Hand-over after the visit to a process development laboratory group.

They need a three-neck laboratory flask kit with a pressure-equalizing addition funnel. Chemists drip one liquid into another under nitrogen, with gas in and gas out at the same time. They would take about 2,000 kits a year. Aim for a factory cost under 150 euros.

**The work**
- The finished batch is up to 900 mL, of which up to 450 mL is dripped in. They want to see the level and read doses to 5 mL.
- The rate runs from about a drop a second to emptying the 450 mL within 2 minutes. A setting must stay put by itself. Gloved fingers should need no more than 10 N.
- Nitrogen comes at 1 L/min and 80 mbar. If the exhaust is shut, the whole kit sees that pressure and must still drip. They also purge by full vacuum.
- The gas outlet must go down to within 10 mm of the flask's bottom, and be reset in use without pulling a joint.
- Contents run from 0 to 100 °C: water, ethanol, acetone and THF, as liquid and as hot vapour.

**What it must fit**
- All their glassware has 24/40 joints (1:10 taper, 24 mm wide end, 40 mm long). They own stoppers and joint clips.
- Exhaust hose has 8 mm bore, nitrogen hose 6 mm.
- In use a stand clamp holds the centre neck. Its jaws are 15 mm thick and must get in between the necks.
- The hood has 700 mm clear height above its floor. The funnel must lift out there, and the side fittings must come out with the funnel in place.

**Between runs**
- Empty and unclamped, the assembled kit must stand on a trolley top tilted 8°.
- It comes apart by hand for washing.

The designer's answer:

**What the pressures and volumes ask for**

The nitrogen line sets the first load. At 80 mbar, a 24 mm joint is pushed out with 452 mm² × 0.008 N/mm² = 3.6 N. Vacuum is harder on the walls, at 0.1 N/mm² from outside. The batch is 0.9 L, but I allow for both vessels being filled, with about 1.5 L or 15 N of liquid. Solvents and a visible level lead to borosilicate glass 3.3 for all vessels.

**A round bulb, and therefore a ring**

A flat-bottomed flask would stand by itself. But a flat base 90 mm across and 2 mm thick, clamped at its edge, sees 0.75 × 0.1 × 45²/2² = 38 MPa under vacuum. I want glass to stay near 7 MPa. A sphere of the same wall sees about 0.1 × 65.5/(2 × 2) = 1.6 MPa. So the bulb is round, 131 mm across with a 2 mm wall. Its inside radius of 63.5 mm gives 1,073 mL, which leaves room above a 900 mL batch.

The bulb now needs a seat. The empty kit's centre of gravity is roughly 240 mm above the bench and 172 mm above the bulb's centre, so on an 8° slope the flask tries to roll in its seat. In a 50° cone this takes a friction coefficient of roughly 0.3. Hard plastic is doubtful there; rubber gives more. The ring is EPDM, about 141 mm across and 32 mm high. It touches the bulb on a 100 mm circle and holds it 2 mm off the bench. It is compression moulded and cored from below to 5 mm walls with eight ribs, so that it cures evenly.

**Three necks that leave room for a clamp**

Upright side necks are simplest to fuse on. At 40 mm from the axis they land well on the bulb, but the 32.5 mm beads are then only 7.5 mm apart, and a 20 mm adapter can't rise past the funnel's body. I lean the side necks 17° and put their mouths 118 mm apart. At clamp height there is about 25 mm between necks. An adapter drawn out along its neck passes the funnel's gas arm with about 14 mm to spare.

The bulb is blown in a mould, the side necks are fused on with blended seams, and the flask is annealed before its three sockets are ground.

**Dripping against 80 mbar**

From top mark to drip tip the funnel has about 305 mm of liquid, or 30 mbar of water. Against 80 mbar it wouldn't drain without a gas return. A hose from the flask to the funnel's top would take a neck, and all three are in use. So the gas goes up inside the funnel's own cone, around a 7 mm drip tube, and through an outside arm to a port above the liquid. A ring seal keeps gas and liquid apart. The arm is 8 mm tube with a 5.4 mm bore. Its lower end slopes at 32°, so condensate runs back.

**The funnel's width, between hood and scale**

A 50 mm body needs nearly 300 mm of height for 500 mL, and the lifted funnel would reach about 745 mm. A 90 mm body puts 5 mL marks 0.86 mm apart, which is too close to read with 0.4 mm lines. At 68 mm across and 2 mm wall, 5 mL is 5,000/(π × 32²) = 1.55 mm. The 500 mL mark is about 43 mm below the arm's port. The marks are fired enamel, since a cut line would start a crack. They begin at 5 mL, on the sloping floor; a scale from 15 mL up would leave the last doses unread. Each 50 mL has its figure, 4 mm high, so nobody has to count lines.

The funnel is lathe work from tube. The barrel, drip tube and arm are fused on, and it is all annealed as one before the tapers are ground.

**A stopcock that stays where it is put**

A ground glass plug needs grease, which solvents wash out, and each plug is lapped to its own barrel. A turned PTFE plug runs dry in a polished barrel and is interchangeable. That serves the cost aim.

The bore is 4 mm. With the last 40 mm of head and half the ideal speed, it passes 0.5 × 0.89 m/s × 12.6 mm² = 5.6 mL/s, so 450 mL takes at most about 80 s. A 2 mm bore passes only 3 mL/s at full head and misses the 2 minutes.

PTFE creeps and shrinks. Cooling by 20 K lets the 1:5 taper sink by 15.3 × 0.00012 × 20/0.2 = 0.18 mm, and a stiff nut would lose its load. A thick FKM O-ring, 10 × 3.5, sits under the nut as a spring, squeezed 0.6 mm. A PTFE washer, keyed to a flat on the plug's tail, turns with the plug, so turning the handle doesn't unwind the nut.

I estimate up to 190 N mm to turn the plug. On the 50 mm handle that is 190/22.75 = 8.4 N. A 30 mm handle would need about 15 N. The handle is turned from PP rod and lies in line with the bore, so upright is open. The nut is moulded in PP.

**A gas tube that slides**

A tube fused into its adapter can't be reset. Instead a 6.5 mm PTFE tube passes through an adapter with a 13-425 thread. A moulded PA6 cap with a 45° inner cone presses a 6.3 × 2.4 FFKM O-ring between rim and tube, with about 18% squeeze. Half a turn back frees the tube. The tube is a straight extruded length, cut square. At 1 L/min its 3.5 mm bore takes only about 0.2 mbar.

The exhaust leaves by a right-angle adapter with four barb crests of about 9.6 mm for the 8 mm hose.

**Order of assembly**

1. Fuse the arm to the funnel, anneal and grind.
2. Press the handle through the plug's head. Put the plug in from the front, then washer, O-ring and nut from behind.
3. Lay the small O-ring on the inlet adapter's rim, add the cap, pass the tube through and tighten.
4. Set the flask in its ring, seat both adapters, then the funnel.

**Check against the brief**

- Batch of 900 mL, 450 mL added: met, with 1,073 mL in the bulb and 500 mL on the scale.
- Doses to 5 mL: met, with lines from 5 to 500 mL and a figure at each 50 mL.
- Emptying in 2 minutes: met by calculation, about 80 s.
- A drop a second, held by friction: missed, as it can't be set finely enough; the hold is to be tested. The ports overlap only within about 30° of upright, so fine control is in a short part of the turn. At about 0.05 mL a drop, the flow sum above puts this rate only about 1° past first overlap. The plug needs tapered grooves at its bore, whose size is to be worked out.
- Finger force of 10 N: 8.4 N estimated, to be tested.
- 80 mbar: it still drips, since the arm puts the same pressure above the liquid. A dry cone seated with 10 N holds 10 × (0.30 − 0.05)/(0.30 + 0.05) = 7.1 N against 3.6 N. A heavily greased cone holds about 3 N, so there it is missed unless the customer's clips are on. They must be on all four joints, the stopper's included, before the nitrogen is opened.
- Full vacuum: the bulb and the funnel's upright wall see about 1.7 MPa, the funnel's sloping floor and shoulder 0.1 × 23/(2 × sin 27°) = 2.5 MPa. Bending where these curve into the wall must still be added. Seams and leakage are to be tested.
- Nitrogen at 1 L/min: met by calculation, with about 9 of the 80 mbar for 93 mm of liquid above the tip and 0.2 mbar for the tube.
- Gas outlet within 10 mm of the bottom: met, about 2 mm. Only the flask's bottom stops the tube, and PTFE can't crack it.
- Gas outlet reset in use: missed under vacuum and with hot vapour. The cap must be eased for it, and the seal leaks while it is eased. Hot vapour also gets out at the fingers, so the tube must slide with the cap tight; a lighter squeeze has to be tested, for leaks and also for grip, since PTFE is slippery and full vacuum draws the tube in with 33 mm² × 0.1 N/mm² = 3.3 N. The present squeeze needs the same test of grip.
- 0 to 100 °C: missed. Above 60 °C the stopcock nut must be eased a quarter turn, and set again when cold; up to 60 °C it is to be tested. A softer steel spring must replace the nut's O-ring and take up 15.3 × 0.00012 × 100/0.2 = 0.92 mm from 0 to 100 °C; its force is to be worked out.
- Solvents: met. Liquids touch only glass and PTFE. Hot acetone and THF vapour would swell an FKM ring under the cap, so that ring is FFKM, which costs more.
- 24/40 joints and both hoses: met. The tapers are 1:10, 24 mm wide and 40 mm long; the 6 mm hose stretches over the 6.5 mm tube, the 8 mm hose over the 9.6 mm barbs.
- Clamp jaws of 15 mm: met, about 25 mm.
- Hood of 700 mm: met, 558 mm standing and 609 mm with the funnel lifted clear.
- Side fittings out past the funnel: met.
- Standing at 8°: to be tested. With liquid in the funnel the kit must be clamped.
- Apart by hand: met for a freshly seated dry cone, which lets go at about 7 N. Whether joints seize after a hot run is to be tested.
- Cost of 150 euros: not costed; prices for 2,000 kits a year are needed before release. The blown bulb, the interchangeable plug and the two moulded threaded parts serve it.

One more weak spot is the gas tube. With its tip 122 mm below the neck's mouth it stands 103 mm above the cap, and a side pull of 1.5 N from its hose already gives 6 MPa. Raised further it sees more, so the hose needs support. A glass tube would be near its 7 MPa there and could snap; the PTFE tube bends instead.

**Open points**

The model that follows still lacks the plug's softer spring, its grooves for slow dripping and a squeeze at the cap that lets the tube slide while it seals. Release waits for all three, and for the sums, tests and prices named above.

design.py (build123d, millimetres) builds the pieces and their assembly, and ends with product, the parts list, where each made piece names the folder of its shop programs. Its other words: bodies: what moves as one, the first standing still; joins: how the copies of a body hold; joints: a tree, each at 0 in the pose drawn; after: joints that move first; holds_by: the pair that keeps a setting, or hand, or load; loose: taken away before the rest moves; stops: copies that meet at the end of a range; order: each copy with the way it comes from, and how far; show: about six seconds of the product at work; comes_out: pulls right out; tube: a soft hose that may be pinched shut; yearly: how many are made in a year; spec: the ratings, loads, sizes and flows of such a product; turn: leaves its place by turning.

FILE: design.py
"""Three-neck flask of 1000 mL with a pressure-equalizing addition funnel, a gas inlet and a hose adapter."""

from math import cos, degrees, pi, radians, sin, sqrt, tan

from build123d import *


# Ground joints, NS 24/40
JOINT_D, JOINT_L, JOINT_TAPER = 24, 40, 1 / 10
JOINT_R = JOINT_D / 2
TIP_R = JOINT_R - JOINT_L * JOINT_TAPER / 2
SOCKET_TOP_D, SOCKET_FOOT_D, BEAD_D, BEAD_H, LEAD_IN = 28.5, 26.5, 32.5, 4.5, 0.5
SHANK_R, WALL = 10, 2  # the tube above each cone, and the wall of funnel and adapters
DRAFT = 1  # of the mouldings, at least

# Flask; heights from the bulb's centre
BULB_R, BULB_Z = 65.5, 67.5
BULB_WALL = 2
NECK_D, CENTRE_MOUTH, NECK_BLEND = 30.5, 120, 5
SIDE_NECK_D, SIDE_MOUTH_X, SIDE_MOUTH_Z, SIDE_ANGLE, SIDE_BLEND = 28, 59, 106, 17, 3
SIDE_NECK_L = 76  # from the mouth to well inside the bulb

# Support ring
RING_D, RING_H, RING_EDGE = 140, 32, 4
RING_BORE, SEAT_ANGLE = 90, 50
RING_WALL, RING_RIB, RING_RIBS = 5, 4, 8

# Funnel; heights from the wide end of its cone
FUNNEL_R, FUNNEL_TOP = 34, 370
FLOOR_Z, SHOULDER_Z, DOME_SLOPE, DOME_R = 102, 315.5, 27, 20
STEM_R, RING_SEAL_Z, COCK_Z, SEAL_BLEND = 6.75, 34.5, 58.5, 2
DRIP_D, DRIP_BORE, DRIP_TIP, DRIP_BEVEL = 7, 4.6, -51, 30
CAPACITY, TICK_ML, TICK_W, ENAMEL = 500, 5, 0.4, 0.04
TICK_LONG, TICK_MID, TICK_SHORT = 25, 17, 11
FIGURE, FIGURE_PITCH, FIGURE_GAP, FIGURES_AT = 1.8, 3, 0.3, 14.5  # a figure is one unit wide and two high; the last is from the scale's middle
FIGURES = {  # strokes, each from left and low to right and high
    "0": [(0, 0, 1, 0), (0, 2, 1, 2), (0, 0, 0, 2), (1, 0, 1, 2)],
    "1": [(1, 0, 1, 2)],
    "2": [(0, 0, 1, 0), (0, 1, 1, 1), (0, 2, 1, 2), (0, 0, 0, 1), (1, 1, 1, 2)],
    "3": [(0, 0, 1, 0), (0, 1, 1, 1), (0, 2, 1, 2), (1, 0, 1, 2)],
    "4": [(0, 1, 1, 1), (0, 1, 0, 2), (1, 0, 1, 2)],
    "5": [(0, 0, 1, 0), (0, 1, 1, 1), (0, 2, 1, 2), (0, 1, 0, 2), (1, 0, 1, 1)],
}

# Equalizing arm
ARM_D, ARM_WALL, ARM_X, ARM_SLOPE, ARM_BEND = 8, 1.3, 49, 32, 12
ARM_TOP_Z, ARM_LOW_Z = 300, 19.5  # where its two ends aim at the funnel's axis
TOP_SEAM, LOW_SEAM = 36.5, 26  # from there to where it is fused on

# Stopcock, 4 mm bore and taper 1:5; lengths from the bore toward the handle
COCK_BORE, PLUG_D, PLUG_TAPER, BARREL_L = 4, 18.2, 1 / 5, 29
BARREL_END = BARREL_L / 2
BARREL_WALL, BARREL_BEAD = 2.4, 0.8
HEAD_END, HANDLE_AT = 32, 24
TAKE_UP = 1  # the plug can draw in so far as it wears
TAIL_D, TAIL_PITCH, TAIL_END, TAIL_THREAD, TAIL_FLAT = 10, 1.5, -31, 13.5, 4  # M10 with a flat
WASHER_D, WASHER_T, WASHER_PLAY, KEY_CORNER = 17, 2.5, 0.25, 1.5
CUSHION_BORE, CUSHION_CORD, CUSHION_SQUEEZE = 10, 3.5, 0.6  # a thick O-ring of 60 Shore A follows the PTFE as it warms and cools
NUT_D, NUT_H, NUT_FLUTES, FLUTE_D = 17, 12, 18, 1.6
HANDLE_L, HANDLE_D, HANDLE_WAIST, KNOB_D, KNOB_L = 50, 7.5, 5.8, 7, 4.5
HANDLE_COLLAR, HANDLE_SINK = 8.5, 1  # its collar stops in a countersink of the plug's head
HANDLE_PRESS, HANDLE_BEAD = 0.1, 0.15  # a bead on the far side of the head keeps it in

# Inlet adapter; heights from the wide end of its cone
INLET_SHOULDER, INLET_NECK_Z, INLET_NECK_D, INLET_RIM = 18, 24.5, 11, 36
THREAD_D, THREAD_PITCH, THREAD_L = 13, 2.12, 6.5  # 13-425 neck and cap
INLET_BORE, RIM_CHAMFER = 8, 0.7  # neck and cap pass tubes up to 7.5
SEAL_BORE, SEAL_CORD, SEAL_SQUEEZE = 6.3, 2.4, 0.18  # the O-ring lies on the flat rim, shut in by a 45 degree cone in the cap
CAP_D, CAP_H, CAP_EDGE = 18, 10.5, 3.5
CAP_TOP = 1.2  # at its hole
TUBE_D, TUBE_WALL, TUBE_L = 6.5, 1.5, 265
TUBE_EDGE = 0.4  # rounded, where the hose goes on
TUBE_DEPTH = 122  # of its tip below the socket's mouth

# Hose adapter, with a barb for hose of 8 bore
ELBOW_Z, BARB_FROM, BARB_TO, BARBS = 35.5, 22, 44, 4
BARB_CREST, BARB_ROOT, BARB_BORE = 9.6, 8.4, 5.4

# The stacks of the stopcock and of the cap
SHOULDER = TAKE_UP - BARREL_END
WASHER_AT = -BARREL_END - WASHER_T
NUT_FACE = WASHER_AT - CUSHION_CORD + CUSHION_SQUEEZE
SEAL_HALF = SEAL_CORD * (1 - SEAL_SQUEEZE) / 2  # half the cord, squeezed between tube, rim and cone
GLAND = SEAL_HALF * (2 + sqrt(2))  # from the rim to where the cone would meet the tube
CAP_Z = INLET_RIM + GLAND - (INLET_BORE - TUBE_D) / 2 + CAP_TOP - CAP_H
CAP_DEPTH = CAP_H - CAP_TOP - (THREAD_D - INLET_BORE) / 2  # of its thread
SLOPE = tan(radians(DRAFT))

# Places within a piece; z runs out along the neck, plug or tube
BARREL = Location((0, 0, COCK_Z), (90, 0, 0))
TOP_PORT = Location((0, 0, ARM_TOP_Z), (0, 90, 0))
LOW_PORT = Location((0, 0, ARM_LOW_Z), (0, 90 - ARM_SLOPE, 0))
ELBOW = Location((0, 0, ELBOW_Z), (0, 90, 0))
SIDE_NECKS = [Location((side * SIDE_MOUTH_X, 0, SIDE_MOUTH_Z), (0, side * SIDE_ANGLE, 0)) for side in (-1, 1)]


def section(profile):
    """Half a section through corners (r, z). (r, z, R) is rounded; (r, z, R, rm, zm) is reached by an arc through (rm, zm)."""
    with BuildSketch() as sketch:
        with BuildLine():
            for a, b in zip(profile, profile[1:] + profile[:1]):
                if b[3:]:
                    ThreePointArc(a[:2], b[3:], b[:2])
                else:
                    Line(a[:2], b[:2])
        make_face()
        for corner in profile:
            if any(corner[2:3]):
                fillet(sketch.vertices().sort_by_distance(corner[:2])[0], corner[2])
    return sketch.face()


def turned(profile, place=Location()):
    """The solid of a profile about the z axis of place."""
    return Solid.revolve(section(profile).moved(Plane.YZ.location), 360, Axis.Z).moved(place)


def seams(builder):
    """The edges where the last tube meets the vessel."""
    return builder.edges(Select.NEW).filter_by(GeomType.BSPLINE)


def joint_r(depth):
    return JOINT_R - depth * JOINT_TAPER / 2


def socket_outside(mouth):
    """The beaded rim of an NS 24/40 socket."""
    return [(SOCKET_TOP_D / 2, mouth - BEAD_H - 0.8, 1.5), (BEAD_D / 2, mouth - BEAD_H + 1, 1.5), (BEAD_D / 2, mouth, 2), (0, mouth)]


def socket_inside(mouth, stock=0):
    """NS 24/40 bore, which opens out below, so that a longer cone passes; stock is what the grinding takes."""
    return [(TIP_R - stock, mouth - JOINT_L), (joint_r(LEAD_IN) - stock, mouth - LEAD_IN - stock), (JOINT_R + LEAD_IN, mouth), (0, mouth)]


def cone_outside(stock=0):
    """NS 24/40 cone, wide at z = 0, with the shoulder that a clip grips."""
    return [(TIP_R + stock, -JOINT_L), (JOINT_R + stock, 0), (SHANK_R, 1.5, 2)]


CONE_INSIDE = [(SHANK_R - WALL, -JOINT_L), (JOINT_R - WALL - 0.4, -4, 6), (SHANK_R - WALL, -0.5, 3)]


def plug_r(z):
    return PLUG_D / 2 - (BARREL_END - z) * PLUG_TAPER / 2


def make_support_ring():
    outer, bore, seat = RING_D / 2, RING_BORE / 2, radians(SEAT_ANGLE)
    apex = BULB_Z - BULB_R / cos(seat)  # of the cone that the bulb lies in
    lip, mouth = apex + bore * tan(seat), (RING_H - apex) / tan(seat)
    roof, under = RING_H - RING_WALL, RING_WALL * tan(radians(45) - seat / 2)
    with BuildPart() as ring:
        add(turned([(bore + lip * SLOPE, 0, 1), (outer + RING_H * SLOPE, 0, RING_EDGE), (outer, RING_H, RING_EDGE), (mouth, RING_H, 3), (bore, lip, 3)]))
        with BuildPart(mode=Mode.SUBTRACT):  # pockets underneath
            add(turned([(bore + RING_WALL - lip * SLOPE, 0), (outer - RING_WALL, 0), (outer - RING_WALL - roof * SLOPE, roof, 2),
                        (mouth + RING_WALL * tan(seat / 2), roof, 2), (bore + RING_WALL, lip - under, 2)]))
            with BuildSketch(Plane.XY.offset(roof)):
                with PolarLocations((outer + bore) / 2, RING_RIBS, start_angle=180 / RING_RIBS):
                    Rectangle(outer - bore, RING_RIB)
            extrude(amount=-RING_H, taper=DRAFT, mode=Mode.SUBTRACT)
    return ring.part


def bulb_profiles(stock=0):
    """Outside and inside of the bulb with its centre neck."""
    neck, foot, room = NECK_D / 2, CENTRE_MOUTH - JOINT_L, BULB_R - BULB_WALL
    bore = neck - BULB_WALL
    return ([(0, -BULB_R), (neck, sqrt(BULB_R**2 - neck**2), NECK_BLEND, BULB_R, 0), (neck, foot - 1.5, 3), (SOCKET_FOOT_D / 2, foot + 1.5, 3),
             *socket_outside(CENTRE_MOUTH)],
            [(0, -room), (bore, sqrt(room**2 - bore**2), NECK_BLEND + BULB_WALL, room, 0), (bore, foot - 3, 2), *socket_inside(CENTRE_MOUTH, stock)])


def side_neck_profiles(stock=0):
    neck, bore = SIDE_NECK_D / 2, SIDE_NECK_D / 2 - BULB_WALL
    return ([(0, -SIDE_NECK_L), (neck, -SIDE_NECK_L), (neck, -JOINT_L - 3, 6), (SOCKET_FOOT_D / 2, 1.5 - JOINT_L, 6), *socket_outside(0)],
            [(0, -SIDE_NECK_L), (bore, -SIDE_NECK_L), (bore, -JOINT_L - 3, 3), *socket_inside(0, stock)])


def make_flask():
    (bulb, room), (neck, bore) = bulb_profiles(), side_neck_profiles()
    with BuildPart() as flask:
        add(turned(bulb))
        for place in SIDE_NECKS:
            add(turned(neck, place))
            fillet(seams(flask), SIDE_BLEND)
        with BuildPart(mode=Mode.SUBTRACT) as inside:
            add(turned(room))
            for place in SIDE_NECKS:
                add(turned(bore, place))
                fillet(seams(inside), SIDE_BLEND + BULB_WALL)
    return flask.part


def funnel_profiles(stock=0):
    """Outside, the liquid's way from the drip tip to the top socket, and the gas's way round the drip tube."""
    neck, drip, bore, port = SOCKET_FOOT_D / 2, DRIP_D / 2, DRIP_BORE / 2, COCK_BORE / 2
    slope, inset = tan(radians(DOME_SLOPE)), WALL * tan(radians(45 - DOME_SLOPE / 2))
    outlet, throat = FLOOR_Z - (FUNNEL_R - STEM_R) * slope, SHOULDER_Z + (FUNNEL_R - neck) * slope
    outside = [(0, DRIP_TIP), (drip, DRIP_TIP), (drip, -JOINT_L), *cone_outside(stock), (SHANK_R, RING_SEAL_Z - 1, 5), (STEM_R, RING_SEAL_Z + 6, 5),
               (STEM_R, outlet, 4), (FUNNEL_R, FLOOR_Z, DOME_R), (FUNNEL_R, SHOULDER_Z, DOME_R), (neck, throat, 3), *socket_outside(FUNNEL_TOP)]
    liquid = [(0, DRIP_TIP), (bore, DRIP_TIP), (bore, RING_SEAL_Z - 3.5, 3), (STEM_R - 0.5, RING_SEAL_Z + 0.5, 2), (port, COCK_Z - 12, 6),
              (port, COCK_Z + 9, 6), (STEM_R - WALL, outlet - 6, 6), (STEM_R - WALL, outlet + inset, 4 + WALL),
              (FUNNEL_R - WALL, FLOOR_Z + inset, DOME_R - WALL), (FUNNEL_R - WALL, SHOULDER_Z - inset, DOME_R - WALL),
              (neck - WALL, throat - inset, 3 + WALL), (neck - WALL, FUNNEL_TOP - JOINT_L - 1.5), *socket_inside(FUNNEL_TOP, stock)]
    gas = [(drip, -JOINT_L), *CONE_INSIDE, (SHANK_R - WALL, RING_SEAL_Z, 1.2), (drip, RING_SEAL_Z - 4.5, 3)]
    return outside, liquid, gas


def barrel_profiles(stock=0):
    """The stopcock's barrel: a polished bore with a lead-in at each mouth."""
    def wall(z, bead=0):
        return plug_r(z) + BARREL_WALL + bead, z

    end, land = BARREL_END, BARREL_END - LEAD_IN - stock
    return ([(0, -end), (*wall(-end, BARREL_BEAD), 1.2), (*wall(3 - end, BARREL_BEAD), 1.5), (*wall(4.5 - end), 1.5),
             (*wall(end - 4.5), 1.5), (*wall(end - 3, BARREL_BEAD), 1.5), (*wall(end, BARREL_BEAD), 1.2), (0, end)],
            [(0, -end), (plug_r(-end) + LEAD_IN, -end), (plug_r(-land) - stock, -land), (plug_r(land) - stock, land), (plug_r(end) + LEAD_IN, end), (0, end)])


def port_profiles():
    """The two stubs that take the arm: place, outside and inside. The lower one flares toward the cone."""
    r, bore, top, low = ARM_D / 2, ARM_D / 2 - ARM_WALL, FUNNEL_R - 4, 7
    return [(TOP_PORT, [(0, top), (r, top), (r, TOP_SEAM), (0, TOP_SEAM)], [(0, top), (bore, top), (bore, TOP_SEAM), (0, TOP_SEAM)]),
            (LOW_PORT, [(0, low), (r + 1, low), (r, LOW_SEAM), (0, LOW_SEAM)], [(0, low), (bore + 0.8, low), (bore, LOW_SEAM), (0, LOW_SEAM)])]


def wall_points(profile):
    """Points up the wall of a profile, above the stopcock."""
    edges = section(profile).edges().filter_by(lambda edge: edge.center().X > 0)
    points = [edge @ (k / 200) for edge in edges for k in range(201)]
    return sorted((p for p in points if p.Y > COCK_Z + plug_r(0)), key=lambda p: p.Y)


def scale_marks():
    """Millilitres and height of each tick, from the volume above the shut plug."""
    wall, marks, held = wall_points(funnel_profiles()[1]), [], 0
    for low, high in zip(wall, wall[1:]):
        area = pi * ((low.X + high.X) / 2) ** 2 / 1000
        held += area * (high.Y - low.Y)
        while (ml := TICK_ML * (len(marks) + 1)) <= min(held, CAPACITY):
            marks.append((ml, high.Y - (held - ml) / area))
    return marks


def enamel_line(x, z, half_l, half_h):
    """A line square to the funnel's wall; x is its middle, measured round the wall from the front."""
    drop = max(FLOOR_Z + DOME_R * tan(radians(45 - DOME_SLOPE / 2)) - z, 0)  # below the upright wall, on the rounded floor
    run = sqrt(DOME_R**2 - drop**2)
    r, sunk = FUNNEL_R - DOME_R + run, (0.5 - ENAMEL) / DOME_R
    across = Plane(origin=(r - sunk * run, 0, z + sunk * drop), x_dir=(run, 0, -drop), z_dir=(0, -1, 0))
    line = Face.make_rect(1, 2 * half_h, across)
    return Solid.revolve(line, degrees(2 * half_l / r), Axis.Z).rotate(Axis.Z, degrees((x - half_l) / r) - 90)


def scale_ticks():
    """Lines and figures of fired enamel on the unbroken wall; a line cut into the glass would start a crack."""
    ticks, half = [], TICK_W / 2
    for ml, z in scale_marks():  # at their true volumes, so wider apart in the dome
        length = TICK_LONG if ml % 50 == 0 else TICK_MID if ml % 25 == 0 else TICK_SHORT
        ticks.append(enamel_line(0, z, length / 2, half))
        for place, figure in enumerate(str(ml) if ml % 50 == 0 else ""):
            for left, low, right, high in FIGURES[figure]:
                ticks.append(enamel_line(FIGURES_AT + place * FIGURE_PITCH + (left + right) / 2 * FIGURE, z + ((low + high) / 2 - 1) * FIGURE,
                                         max((right - left) * FIGURE / 2 - FIGURE_GAP, half), max((high - low) * FIGURE / 2 - FIGURE_GAP, half)))
    return ticks


def make_funnel():
    outside, liquid, gas = funnel_profiles()
    branches = [(BARREL, *barrel_profiles()), *port_profiles()]
    with BuildPart() as funnel:
        add(turned(outside, Rot(0, 0, 180)))
        for place, tube, _ in branches:
            add(turned(tube, place))
            fillet(seams(funnel), SEAL_BLEND)
        add([turned(liquid), turned(gas)], mode=Mode.SUBTRACT)
        for place, _, bore in branches:
            add(turned(bore, place), mode=Mode.SUBTRACT)
        split(bisect_by=Plane(Location((-DRIP_D / 2, 0, DRIP_TIP + 0.2), (0, -DRIP_BEVEL, 0))))
        add(scale_ticks())
    return funnel.part


ARM_CORNERS = [(LOW_SEAM * cos(radians(ARM_SLOPE)), ARM_LOW_Z + LOW_SEAM * sin(radians(ARM_SLOPE))),
               (ARM_X, ARM_LOW_Z + ARM_X * tan(radians(ARM_SLOPE))), (ARM_X, ARM_TOP_Z), (TOP_SEAM, ARM_TOP_Z)]


def make_equalizing_arm():
    with BuildPart() as arm:
        with BuildLine(Plane.XZ) as path:
            FilletPolyline(*ARM_CORNERS, radius=ARM_BEND)
        with BuildSketch(Plane(path.line @ 0, z_dir=path.line % 0)):
            Circle(ARM_D / 2)
            Circle(ARM_D / 2 - ARM_WALL, mode=Mode.SUBTRACT)
        sweep()
    return arm.part


HEAD_R, TAIL_R, PLUG_CHAMFER = plug_r(BARREL_END + TAKE_UP), TAIL_D / 2, 1
SINK_APEX, LAND_END = HEAD_R - HANDLE_SINK - HANDLE_D / 2, HEAD_R + 0.7  # of the countersink, and of the handle's bead and collar
PLUG_PROFILE = [(0, TAIL_END), (TAIL_R - PLUG_CHAMFER, TAIL_END), (TAIL_R, TAIL_END + PLUG_CHAMFER), (TAIL_R, SHOULDER), (plug_r(SHOULDER), SHOULDER),
                (HEAD_R, BARREL_END + TAKE_UP), (HEAD_R, HEAD_END - PLUG_CHAMFER), (HEAD_R - PLUG_CHAMFER, HEAD_END), (0, HEAD_END)]


def make_plug():
    with BuildPart() as plug:
        add(turned(PLUG_PROFILE))
        with BuildSketch(Plane.YZ):
            Circle(COCK_BORE / 2)
            with Locations((0, HANDLE_AT)):
                Circle(HANDLE_D / 2)
        extrude(amount=PLUG_D, both=True, mode=Mode.SUBTRACT)
        with Locations(Location((HEAD_R, 0, HANDLE_AT), (0, 90, 0))):
            CounterSinkHole(HANDLE_D / 2, HANDLE_D / 2 + HANDLE_SINK, HEAD_R, counter_sink_angle=90)
        with Locations((TAIL_FLAT, 0, TAIL_END)):
            Box(TAIL_D, TAIL_D, SHOULDER - TAIL_END, align=(Align.MIN, Align.CENTER, Align.MIN), mode=Mode.SUBTRACT)
    return plug.part


def handle_profile():
    """From the end that goes through the plug's head: grip, bead, seat, collar, grip."""
    end, seat, knob = HANDLE_L / 2, (HANDLE_D + HANDLE_PRESS) / 2, HANDLE_L / 2 - KNOB_L
    bead, collar = HANDLE_D / 2 + HANDLE_BEAD, HANDLE_COLLAR / 2
    grip = [(HANDLE_WAIST / 2, 14.5, 10), (KNOB_D / 2 - 0.25, knob - 1.5, 1), (HANDLE_WAIST / 2 - 0.2, knob - 0.5, 0.4),
            (KNOB_D / 2, knob + 0.3, 0.8), (KNOB_D / 2, end, 1), (0, end)]
    leading = [(seat, HEAD_R), (bead, HEAD_R + 0.2), (bead, LAND_END), *grip]
    trailing = [(seat, SINK_APEX + seat), (collar, SINK_APEX + collar), (collar, LAND_END), *grip]
    return [(r, -z, *rounded) for r, z, *rounded in reversed(leading)] + trailing


def make_handle():
    with BuildPart() as handle:
        add(turned(handle_profile(), Rot(0, 90, 0)))
    return handle.part


def key_hole():
    """The washer's hole, keyed on the tail's flat."""
    with BuildSketch() as hole:
        Circle(TAIL_R + WASHER_PLAY)
        split(bisect_by=Plane.YZ.offset(TAIL_FLAT + WASHER_PLAY), keep=Keep.BOTTOM)
        fillet(hole.vertices(), KEY_CORNER)
    return hole.face()


def make_washer():
    with BuildPart() as washer:
        with BuildSketch():
            Circle(WASHER_D / 2)
            add(key_hole(), mode=Mode.SUBTRACT)
        extrude(amount=WASHER_T)
    return washer.part


def make_nut():
    r = NUT_D / 2
    with BuildPart() as nut:
        add(turned([(TAIL_R + 0.5, 0), (r, 0), (r - NUT_H * SLOPE, NUT_H, 1), (TAIL_R, NUT_H), (TAIL_R, 0.5)]))
        with PolarLocations(r + FLUTE_D / 8, NUT_FLUTES):
            Cone(FLUTE_D / 2, FLUTE_D / 2 + 2 * NUT_H * SLOPE, NUT_H, align=(Align.CENTER, Align.CENTER, Align.MIN), mode=Mode.SUBTRACT)
    return nut.part


def make_o_ring(bore, cord):
    with BuildPart() as ring:
        Torus((bore + cord) / 2, cord / 2)
    return ring.part


def inlet_profiles(stock=0):
    neck, thread, bore = INLET_NECK_D / 2, THREAD_D / 2, INLET_BORE / 2
    start, bulge = INLET_RIM - THREAD_L, LEAD_IN * sqrt(0.5)  # the bore's edge is rounded under the O-ring
    return ([(0, -JOINT_L), *cone_outside(stock), (SHANK_R, INLET_SHOULDER, 9), (neck, INLET_NECK_Z, 3), (neck, start - 1, 1.5), (thread, start),
             (thread, INLET_RIM - RIM_CHAMFER), (thread - RIM_CHAMFER, INLET_RIM), (0, INLET_RIM)],
            [(0, -JOINT_L), *CONE_INSIDE, (SHANK_R - WALL, INLET_SHOULDER - 0.6, 9 - WALL), (bore, INLET_NECK_Z - 0.6, 3 + WALL),
             (bore, INLET_RIM - LEAD_IN), (bore + LEAD_IN, INLET_RIM, 0, bore + LEAD_IN - bulge, INLET_RIM - LEAD_IN + bulge), (0, INLET_RIM)])


def make_inlet_adapter():
    outside, inside = inlet_profiles()
    with BuildPart() as adapter:
        add(turned(outside))
        add(turned(inside), mode=Mode.SUBTRACT)
    return adapter.part


def make_cap():
    thread, hole, ceiling = THREAD_D / 2, INLET_BORE / 2, CAP_H - CAP_TOP
    with BuildPart() as cap:
        add(turned([(thread + 0.5, 0), (CAP_D / 2, 0), (CAP_D / 2 - 2 * CAP_H * SLOPE, CAP_H, CAP_EDGE), (hole + CAP_TOP * SLOPE, CAP_H, 0.5),
                    (hole, ceiling), (thread, CAP_DEPTH), (thread, 0.5)]))
    return cap.part


TUBE_PROFILES = [[(0, 0), (r, 0), (r, TUBE_L, edge), (0, TUBE_L)]
                 for r, edge in ((TUBE_D / 2, TUBE_EDGE), (TUBE_D / 2 - TUBE_WALL, 0))]


def make_inlet_tube():
    outside, inside = TUBE_PROFILES
    with BuildPart() as tube:
        add(turned(outside))
        add(turned(inside), mode=Mode.SUBTRACT)
    return tube.part


def elbow_profiles(stock=0):
    """The hose adapter's cone and its tube, closed by a dome."""
    def dome(r):
        return [(r, ELBOW_Z), (0, ELBOW_Z + r, 0, r * sqrt(0.5), ELBOW_Z + r * sqrt(0.5))]

    return [(0, -JOINT_L), *cone_outside(stock), *dome(SHANK_R)], [(0, -JOINT_L), *CONE_INSIDE, *dome(SHANK_R - WALL)]


def barb_profiles():
    crest, root, bore, pitch = BARB_CREST / 2, BARB_ROOT / 2, BARB_BORE / 2, (BARB_TO - BARB_FROM) / BARBS
    teeth = [corner for k in range(BARBS) for corner in ((root, BARB_FROM + k * pitch, 0.8), (crest + 0.1, BARB_FROM + k * pitch + 1.5, 1.5))]
    return ([(0, 0), (SHANK_R - 0.6, 0), (SHANK_R - 0.9, 3.5), (6.4, 11, 20), *teeth, (root, BARB_TO, 0.6), (0, BARB_TO)],
            [(0, 0), (SHANK_R - WALL - 0.6, 0), (SHANK_R - WALL - 0.9, 3), (6.4 - WALL, 10.5, 20), (bore, BARB_FROM - 1, 6), (bore, BARB_TO), (0, BARB_TO)])


def make_hose_adapter():
    (elbow, room), (barb, bore) = elbow_profiles(), barb_profiles()
    with BuildPart() as adapter:
        add(turned(elbow))
        add(turned(barb, ELBOW))
        fillet(seams(adapter), SEAL_BLEND)
        add([turned(room), turned(bore, ELBOW)], mode=Mode.SUBTRACT)
    return adapter.part


# Places in the product
FLASK = Pos(0, 0, BULB_Z)
FUNNEL = FLASK * Pos(0, 0, CENTRE_MOUTH)
COCK = FUNNEL * BARREL * Rot(0, 0, 180)
INLET, OUTLET = (FLASK * neck for neck in SIDE_NECKS)
CENTRE = SIDE_NECKS[0].inverse().position  # of the bulb, from the inlet's mouth
TUBE_DROP = sqrt((BULB_R - BULB_WALL) ** 2 - (abs(CENTRE.X) + TUBE_D / 2) ** 2) - CENTRE.Z - TUBE_DEPTH  # until its tip meets the glass

if __name__ == "__main__":
    assembly = Compound(children=[
        Location() * make_support_ring(),  # Support ring-1
        FLASK * make_flask(),  # Flask-1
        FUNNEL * make_funnel(),  # Funnel-1
        FUNNEL * make_equalizing_arm(),  # Equalizing arm-1
        COCK * make_plug(),  # Plug-1
        COCK * Pos(0, 0, HANDLE_AT) * make_handle(),  # Handle-1
        COCK * Pos(0, 0, WASHER_AT) * make_washer(),  # Washer-1
        COCK * Pos(0, 0, (WASHER_AT + NUT_FACE) / 2) * make_o_ring(CUSHION_BORE, CUSHION_CORD),  # Plug O-ring-1
        COCK * Location((0, 0, NUT_FACE), (180, 0, 0)) * make_nut(),  # Nut-1
        INLET * make_inlet_adapter(),  # Inlet adapter-1
        INLET * Pos(0, 0, INLET_RIM + SEAL_HALF) * make_o_ring(SEAL_BORE, SEAL_CORD),  # Cap O-ring-1
        INLET * Pos(0, 0, CAP_Z) * make_cap(),  # Cap-1
        INLET * Pos(0, 0, -TUBE_DEPTH) * make_inlet_tube(),  # Inlet tube-1
        OUTLET * make_hose_adapter(),  # Hose adapter-1
    ])

NUT_OFF, CAP_OFF = 360 * (NUT_FACE - TAIL_END) / TAIL_PITCH, 360 * (INLET_RIM - CAP_Z) / THREAD_PITCH  # degrees until they leave their threads
NUT_FREE, CAP_FREE = 360 * CUSHION_SQUEEZE / TAIL_PITCH, 360 * GLAND * SEAL_SQUEEZE / (1 - SEAL_SQUEEZE) / THREAD_PITCH  # and their O-rings
CUSHION_OFF = WASHER_AT - TAIL_END + 1


def at(place, x=0, y=0, z=0):
    return [round(v, 3) for v in (place * Pos(x, y, z)).position]


def out(place, way=1):
    return [round(way * v, 5) for v in Plane(place).z_dir]


def thread(male, d, pitch, start, end):
    return [{"male": male, "d": d, "pitch": pitch, "from": [0, 0, start], "to": [0, 0, end]}]


def glass(folder, **more):
    return {"folder": folder, "material": "borosilicate glass 3.3", "finish": "clear", **more}  # the ground tapers are frosted


def ground_joint(name, body, cone, place, travel):
    """A cone that twists in its socket and pulls right out; the taper's friction holds it."""
    return {"name": name, "type": "turn-slide", "on": "flask", "moves": body, "at": at(place), "axis": out(place), "range": travel,
            "comes_out": True, "holds_by": [cone, "Flask-1"]}


def act(name, joint, start, end, grip, where, hold, by, curve):
    source = "usual values" if "grease" in by else "worked"
    return {"act": name, "joint": joint, "from": start, "to": end, "grip": grip, "at": where, "hold": hold, "by": by, "curve": curve, "source": source}


product = {
    "name": "Three-neck flask kit with pressure-equalizing addition funnel",
    "yearly": 2000,
    "pieces": {
        "Support ring": {"folder": "support_ring", "material": "rubber EPDM", "finish": "black rubber"},
        "Flask": glass("flask"),
        "Funnel": glass("funnel"),
        "Equalizing arm": glass("equalizing_arm"),
        "Plug": {"folder": "plug", "material": "PTFE", "finish": "#6e6e6e plastic", "threads": thread(True, TAIL_D, TAIL_PITCH, TAIL_END, TAIL_END + TAIL_THREAD)},
        "Handle": {"folder": "handle", "material": "PP", "finish": "#3c3c3c plastic"},
        "Washer": {"folder": "washer", "material": "PTFE", "finish": "white plastic"},
        "Plug O-ring": {"bought": f"ORING {CUSHION_BORE}x{CUSHION_CORD}", "material": "rubber FKM", "finish": "black rubber"},
        "Nut": {"folder": "nut", "material": "PP", "finish": "#3c3c3c plastic", "threads": thread(False, TAIL_D, TAIL_PITCH, 0, NUT_H)},
        "Inlet adapter": glass("inlet_adapter", threads=thread(True, THREAD_D, THREAD_PITCH, INLET_RIM - THREAD_L, INLET_RIM)),
        "Cap O-ring": {"bought": f"ORING {SEAL_BORE}x{SEAL_CORD}", "material": "rubber FFKM", "finish": "black rubber"},
        "Cap": {"folder": "cap", "material": "PA6", "finish": "black plastic", "threads": thread(False, THREAD_D, THREAD_PITCH, 0, CAP_DEPTH)},
        "Inlet tube": {"folder": "inlet_tube", "material": "PTFE", "finish": "white plastic"},
        "Hose adapter": glass("hose_adapter"),
    },
    "bodies": {
        "ring": ["Support ring-1"],
        "flask": ["Flask-1"],
        "funnel": ["Funnel-1", "Equalizing arm-1"],
        "plug": ["Plug-1", "Handle-1"],
        "washer": ["Washer-1"],
        "cushion": ["Plug O-ring-1"],
        "nut": ["Nut-1"],
        "inlet adapter": ["Inlet adapter-1", "Cap O-ring-1"],
        "cap": ["Cap-1"],
        "inlet tube": ["Inlet tube-1"],
        "hose adapter": ["Hose adapter-1"],
    },
    "joins": [["Equalizing arm-1", "Funnel-1", "weld"],  # fused on in the flame, before the funnel is annealed and ground
              ["Handle-1", "Plug-1", "press"]],  # pressed in up to its collar; the bead then springs out behind the head
    "joints": [
        # the bulb lifts out, and rolls in its seat against the rubber's friction; it rolls about x as it does about y
        {"name": "flask", "type": "turn-slide", "on": "ring", "moves": "flask", "at": at(FLASK), "axis": out(FLASK), "about": [0, 1, 0],
         "range": {"slide": [0, 40], "turn": [-10, 10]}, "loose": True, "holds_by": ["Flask-1", "Support ring-1"]},
        ground_joint("funnel", "funnel", "Funnel-1", FUNNEL, [0, 55]),
        ground_joint("inlet", "inlet adapter", "Inlet adapter-1", INLET, [0, 125]),
        ground_joint("outlet", "hose adapter", "Hose adapter-1", OUTLET, {"slide": [0, 45], "turn": [-165, 165]}),  # until the barb nears the arm
        # the keyed washer turns with the plug; with nut and O-ring off, the plug draws out of it and of the barrel for cleaning
        {"name": "stopcock", "type": "hinge", "on": "funnel", "moves": "washer", "at": at(COCK), "axis": out(COCK), "holds_by": ["Plug-1", "Funnel-1"]},
        {"name": "plug", "type": "slide", "on": "washer", "moves": "plug", "at": at(COCK), "axis": out(COCK), "range": [0, 50],
         "after": {"nut": NUT_OFF, "cushion": CUSHION_OFF}, "comes_out": True},
        {"name": "cushion", "type": "slide", "on": "plug", "moves": "cushion", "at": at(COCK), "axis": out(COCK, -1), "range": [0, CUSHION_OFF],
         "after": {"nut": NUT_OFF}, "comes_out": True},
        # nut and cap stand at their working squeeze at 0, and can be tightened a little further
        {"name": "nut", "type": "screw", "on": "plug", "moves": "nut", "at": at(COCK), "axis": out(COCK, -1), "pitch": TAIL_PITCH, "range": [0, NUT_OFF],
         "comes_out": True, "holds_by": ["Nut-1", "Plug O-ring-1"]},
        {"name": "cap", "type": "screw", "on": "inlet adapter", "moves": "cap", "at": at(INLET), "axis": out(INLET), "pitch": THREAD_PITCH, "range": [0, CAP_OFF],
         "comes_out": True, "holds_by": ["Cap-1", "Cap O-ring-1"]},
        # the tube also turns in its O-ring, and only the flask's bottom stops it
        {"name": "tube", "type": "slide", "on": "inlet adapter", "moves": "inlet tube", "at": at(INLET), "axis": out(INLET), "range": [-TUBE_DROP, 165],
         "after": {"cap": 180}, "comes_out": True, "holds_by": ["Cap O-ring-1", "Inlet tube-1"]},
    ],
    "stops": [{"joint": "tube", "at": -TUBE_DROP, "between": ["Inlet tube-1", "Flask-1"]}],
    "order": [
        {"put": ["Support ring-1"]},
        {"put": ["Flask-1"], "from": out(FLASK), "travel": 40},
        {"group": "inlet", "steps": [
            {"put": ["Inlet adapter-1"]},
            {"put": ["Cap O-ring-1"], "from": out(INLET), "travel": 10},
            {"put": ["Cap-1"], "from": out(INLET), "travel": 15},
            {"put": ["Inlet tube-1"], "from": out(INLET), "travel": 170}]},
        {"put": ["@inlet"], "from": out(INLET), "travel": 130},
        {"put": ["Hose adapter-1"], "from": out(OUTLET), "travel": 50},
        {"group": "funnel", "steps": [
            {"put": ["Funnel-1"]},
            {"put": ["Equalizing arm-1"], "from": [1, 0, 0], "travel": 25},
            {"group": "plug", "steps": [{"put": ["Plug-1"]}, {"put": ["Handle-1"], "from": [-1, 0, 0], "travel": 40}]},
            {"put": ["@plug"], "from": out(COCK), "travel": 50},
            {"put": ["Washer-1"], "from": out(COCK, -1), "travel": 20},
            {"put": ["Plug O-ring-1"], "from": out(COCK, -1), "travel": 20},
            {"put": ["Nut-1"], "from": out(COCK, -1), "travel": 15}]},
        {"put": ["@funnel"], "from": out(FUNNEL), "travel": 60},
    ],
    "show": [
        {"move": {"cap": 180}, "seconds": 0.7},
        {"move": {"tube": -40}, "seconds": 1},
        {"move": {"cap": 0}, "seconds": 0.7},
        {"move": {"stopcock": 90}, "seconds": 1.3},
        {"move": {"stopcock": 180}, "seconds": 1.3},
        {"move": {"outlet.slide": 45}, "seconds": 0.8},
        {"move": {"outlet.slide": 0}, "seconds": 0.8},
    ],
    "spec": {
        "size": [None, None, BULB_Z + CENTRE_MOUTH + FUNNEL_TOP],
        "mates": [["Flask-1", "NS 24/40 socket"], ["Funnel-1", "NS 24/40 socket"], ["Funnel-1", "NS 24/40 cone"],
                  ["Inlet adapter-1", "NS 24/40 cone"], ["Hose adapter-1", "NS 24/40 cone"]],
        "wetted": ["Flask-1", "Funnel-1", "Equalizing arm-1", "Plug-1", "Inlet adapter-1", "Inlet tube-1", "Hose adapter-1", "Cap O-ring-1"],
        "meets": ["water", "ethanol", "solvents"],  # only vapour reaches the cap's ring, which is FFKM for hot acetone and THF
        "range_c": [0, 110],  # above 60 the stopcock's nut is eased a quarter turn
        "bar": 0.1,  # 4.5 N on a cone, which holds 7 N when seated with 10; heavy grease or more pressure needs the user's joint clips
        "loads": [{"on": "Flask-1", "newtons": 15, "way": [0, 0, -1], "at": at(FLASK, z=BULB_WALL - BULB_R)},  # 1.5 litres of liquid
                  {"joint": "stopcock", "newton_metres": 0.2}],
        "flows": [
            # liquid stands below the arm's upper port, so the stopcock is its only way down
            {"of": "water", "bar": 0.03, "in": at(FUNNEL, z=FLOOR_Z), "out": at(FUNNEL, z=-JOINT_L), "open": {"stopcock": 90}, "shut": {"stopcock": 0}, "bore": COCK_BORE},
            # the arm passes gas round the shut stopcock, to above the liquid
            {"of": "air", "bar": 0.1, "in": at(FLASK), "out": at(FUNNEL, z=SHOULDER_Z), "open": {"stopcock": 0}, "bore": 4},
            # with the user's stopper in the funnel; without it, gas also leaves through the arm
            {"of": "nitrogen", "bar": 0.1, "in": at(INLET, z=TUBE_L - TUBE_DEPTH - 2), "out": at(OUTLET * ELBOW, z=BARB_TO - 2), "bore": TUBE_D - 2 * TUBE_WALL},
        ],
        "acts": [
            act("lift", "flask.slide", 0, 40, "Flask-1", at(FLASK, 0, NECK_D / 2, 74), "Support ring-1", [], [[0, 6.9], [40, 6.9]]),
            act("fitting nut", "nut", NUT_OFF, 0, "Nut-1", at(COCK, NUT_D / 2, 0, NUT_FACE - NUT_H / 2), "Handle-1", [["Nut-1", "Plug O-ring-1"]],
                [[NUT_OFF, 5], [NUT_FREE, 8], [NUT_FREE / 2, 60], [0, 160]]),
            act("screw cap", "cap", CAP_OFF, 0, "Cap-1", at(INLET, CAP_D / 2, 0, CAP_Z + CAP_H / 2), "Inlet adapter-1", [["Cap-1", "Cap O-ring-1"]],
                [[CAP_OFF, 4], [CAP_FREE, 8], [CAP_FREE / 2, 70], [0, 180]]),
            act("ease the tube's seal", "cap", 0, 180, "Cap-1", at(INLET, CAP_D / 2, 0, CAP_Z + CAP_H / 2), "Inlet adapter-1", [["Cap-1", "Cap O-ring-1"]],
                [[0, 100], [CAP_FREE / 2, 35], [CAP_FREE, 6], [180, 4]]),
            act("set the tube's depth", "tube", 0, -40, "Inlet tube-1", at(INLET, TUBE_D / 2, 0, 95), "Inlet adapter-1", [["Cap O-ring-1", "Inlet tube-1"]],
                [[0, 1.5], [-2, 1], [-40, 1]]),
            act("ground joint, seat the inlet adapter", "inlet.slide", 125, 0, "Inlet adapter-1", at(INLET, SHANK_R, 0, 9), "Flask-1",
                [["Inlet adapter-1", "Flask-1"], "grease"], [[125, -0.3], [2, -0.3], [0.5, 2], [0, 10]]),
            {"act": "hose on barb", "mate": "hose of 8 bore", "grip": "Hose adapter-1", "at": at(OUTLET * ELBOW, z=BARB_FROM), "by": ["stretch of the hose"],
             "curve": [[0, 0], [4, 15], [10, 22], [15, 27], [21, 32]], "source": "usual values"},
            act("ground joint, seat the hose adapter", "outlet.slide", 45, 0, "Hose adapter-1", at(OUTLET, 0, SHANK_R, 14), "Flask-1",
                [["Hose adapter-1", "Flask-1"], "grease"], [[45, -0.3], [2, -0.3], [0.5, 2], [0, 10]]),
            # a whole hand takes the funnel's body; two fingers take its socket
            act("ground joint, mount the funnel", "funnel.slide", 55, 0, "Funnel-1", at(FUNNEL, 0, SOCKET_TOP_D / 2, FUNNEL_TOP - 10), "Flask-1",
                [["Funnel-1", "Flask-1"], "grease"], [[55, -3.3], [2, -3.3], [0.5, 0], [0, 7]]),
            {"act": "ground joint, stopper the funnel", "mate": "NS 24/40 stopper", "grip": "Funnel-1", "at": at(FUNNEL, z=FUNNEL_TOP), "by": ["grease"],
             "curve": [[0, 0], [38, 0], [39.5, 2], [40, 10]], "source": "usual values"},
            act("open the stopcock", "stopcock", 0, 90, "Handle-1", at(COCK, HANDLE_L / 2 - KNOB_L / 2, 0, HANDLE_AT), "Funnel-1",
                [["Plug-1", "Funnel-1"], ["Washer-1", "Funnel-1"]], [[0, 8.5], [5, 6.5], [90, 6.5]]),  # N at the handle's end: 190 and 150 N mm
            act("ground joint, pull the funnel", "funnel.slide", 0, 55, "Funnel-1", at(FUNNEL, 0, SHANK_R, 10), "Flask-1",
                [["Funnel-1", "Flask-1"], "grease"], [[0, 10.5], [0.5, 4.5], [2, 3.3], [55, 3.3]]),
        ],
    },
}
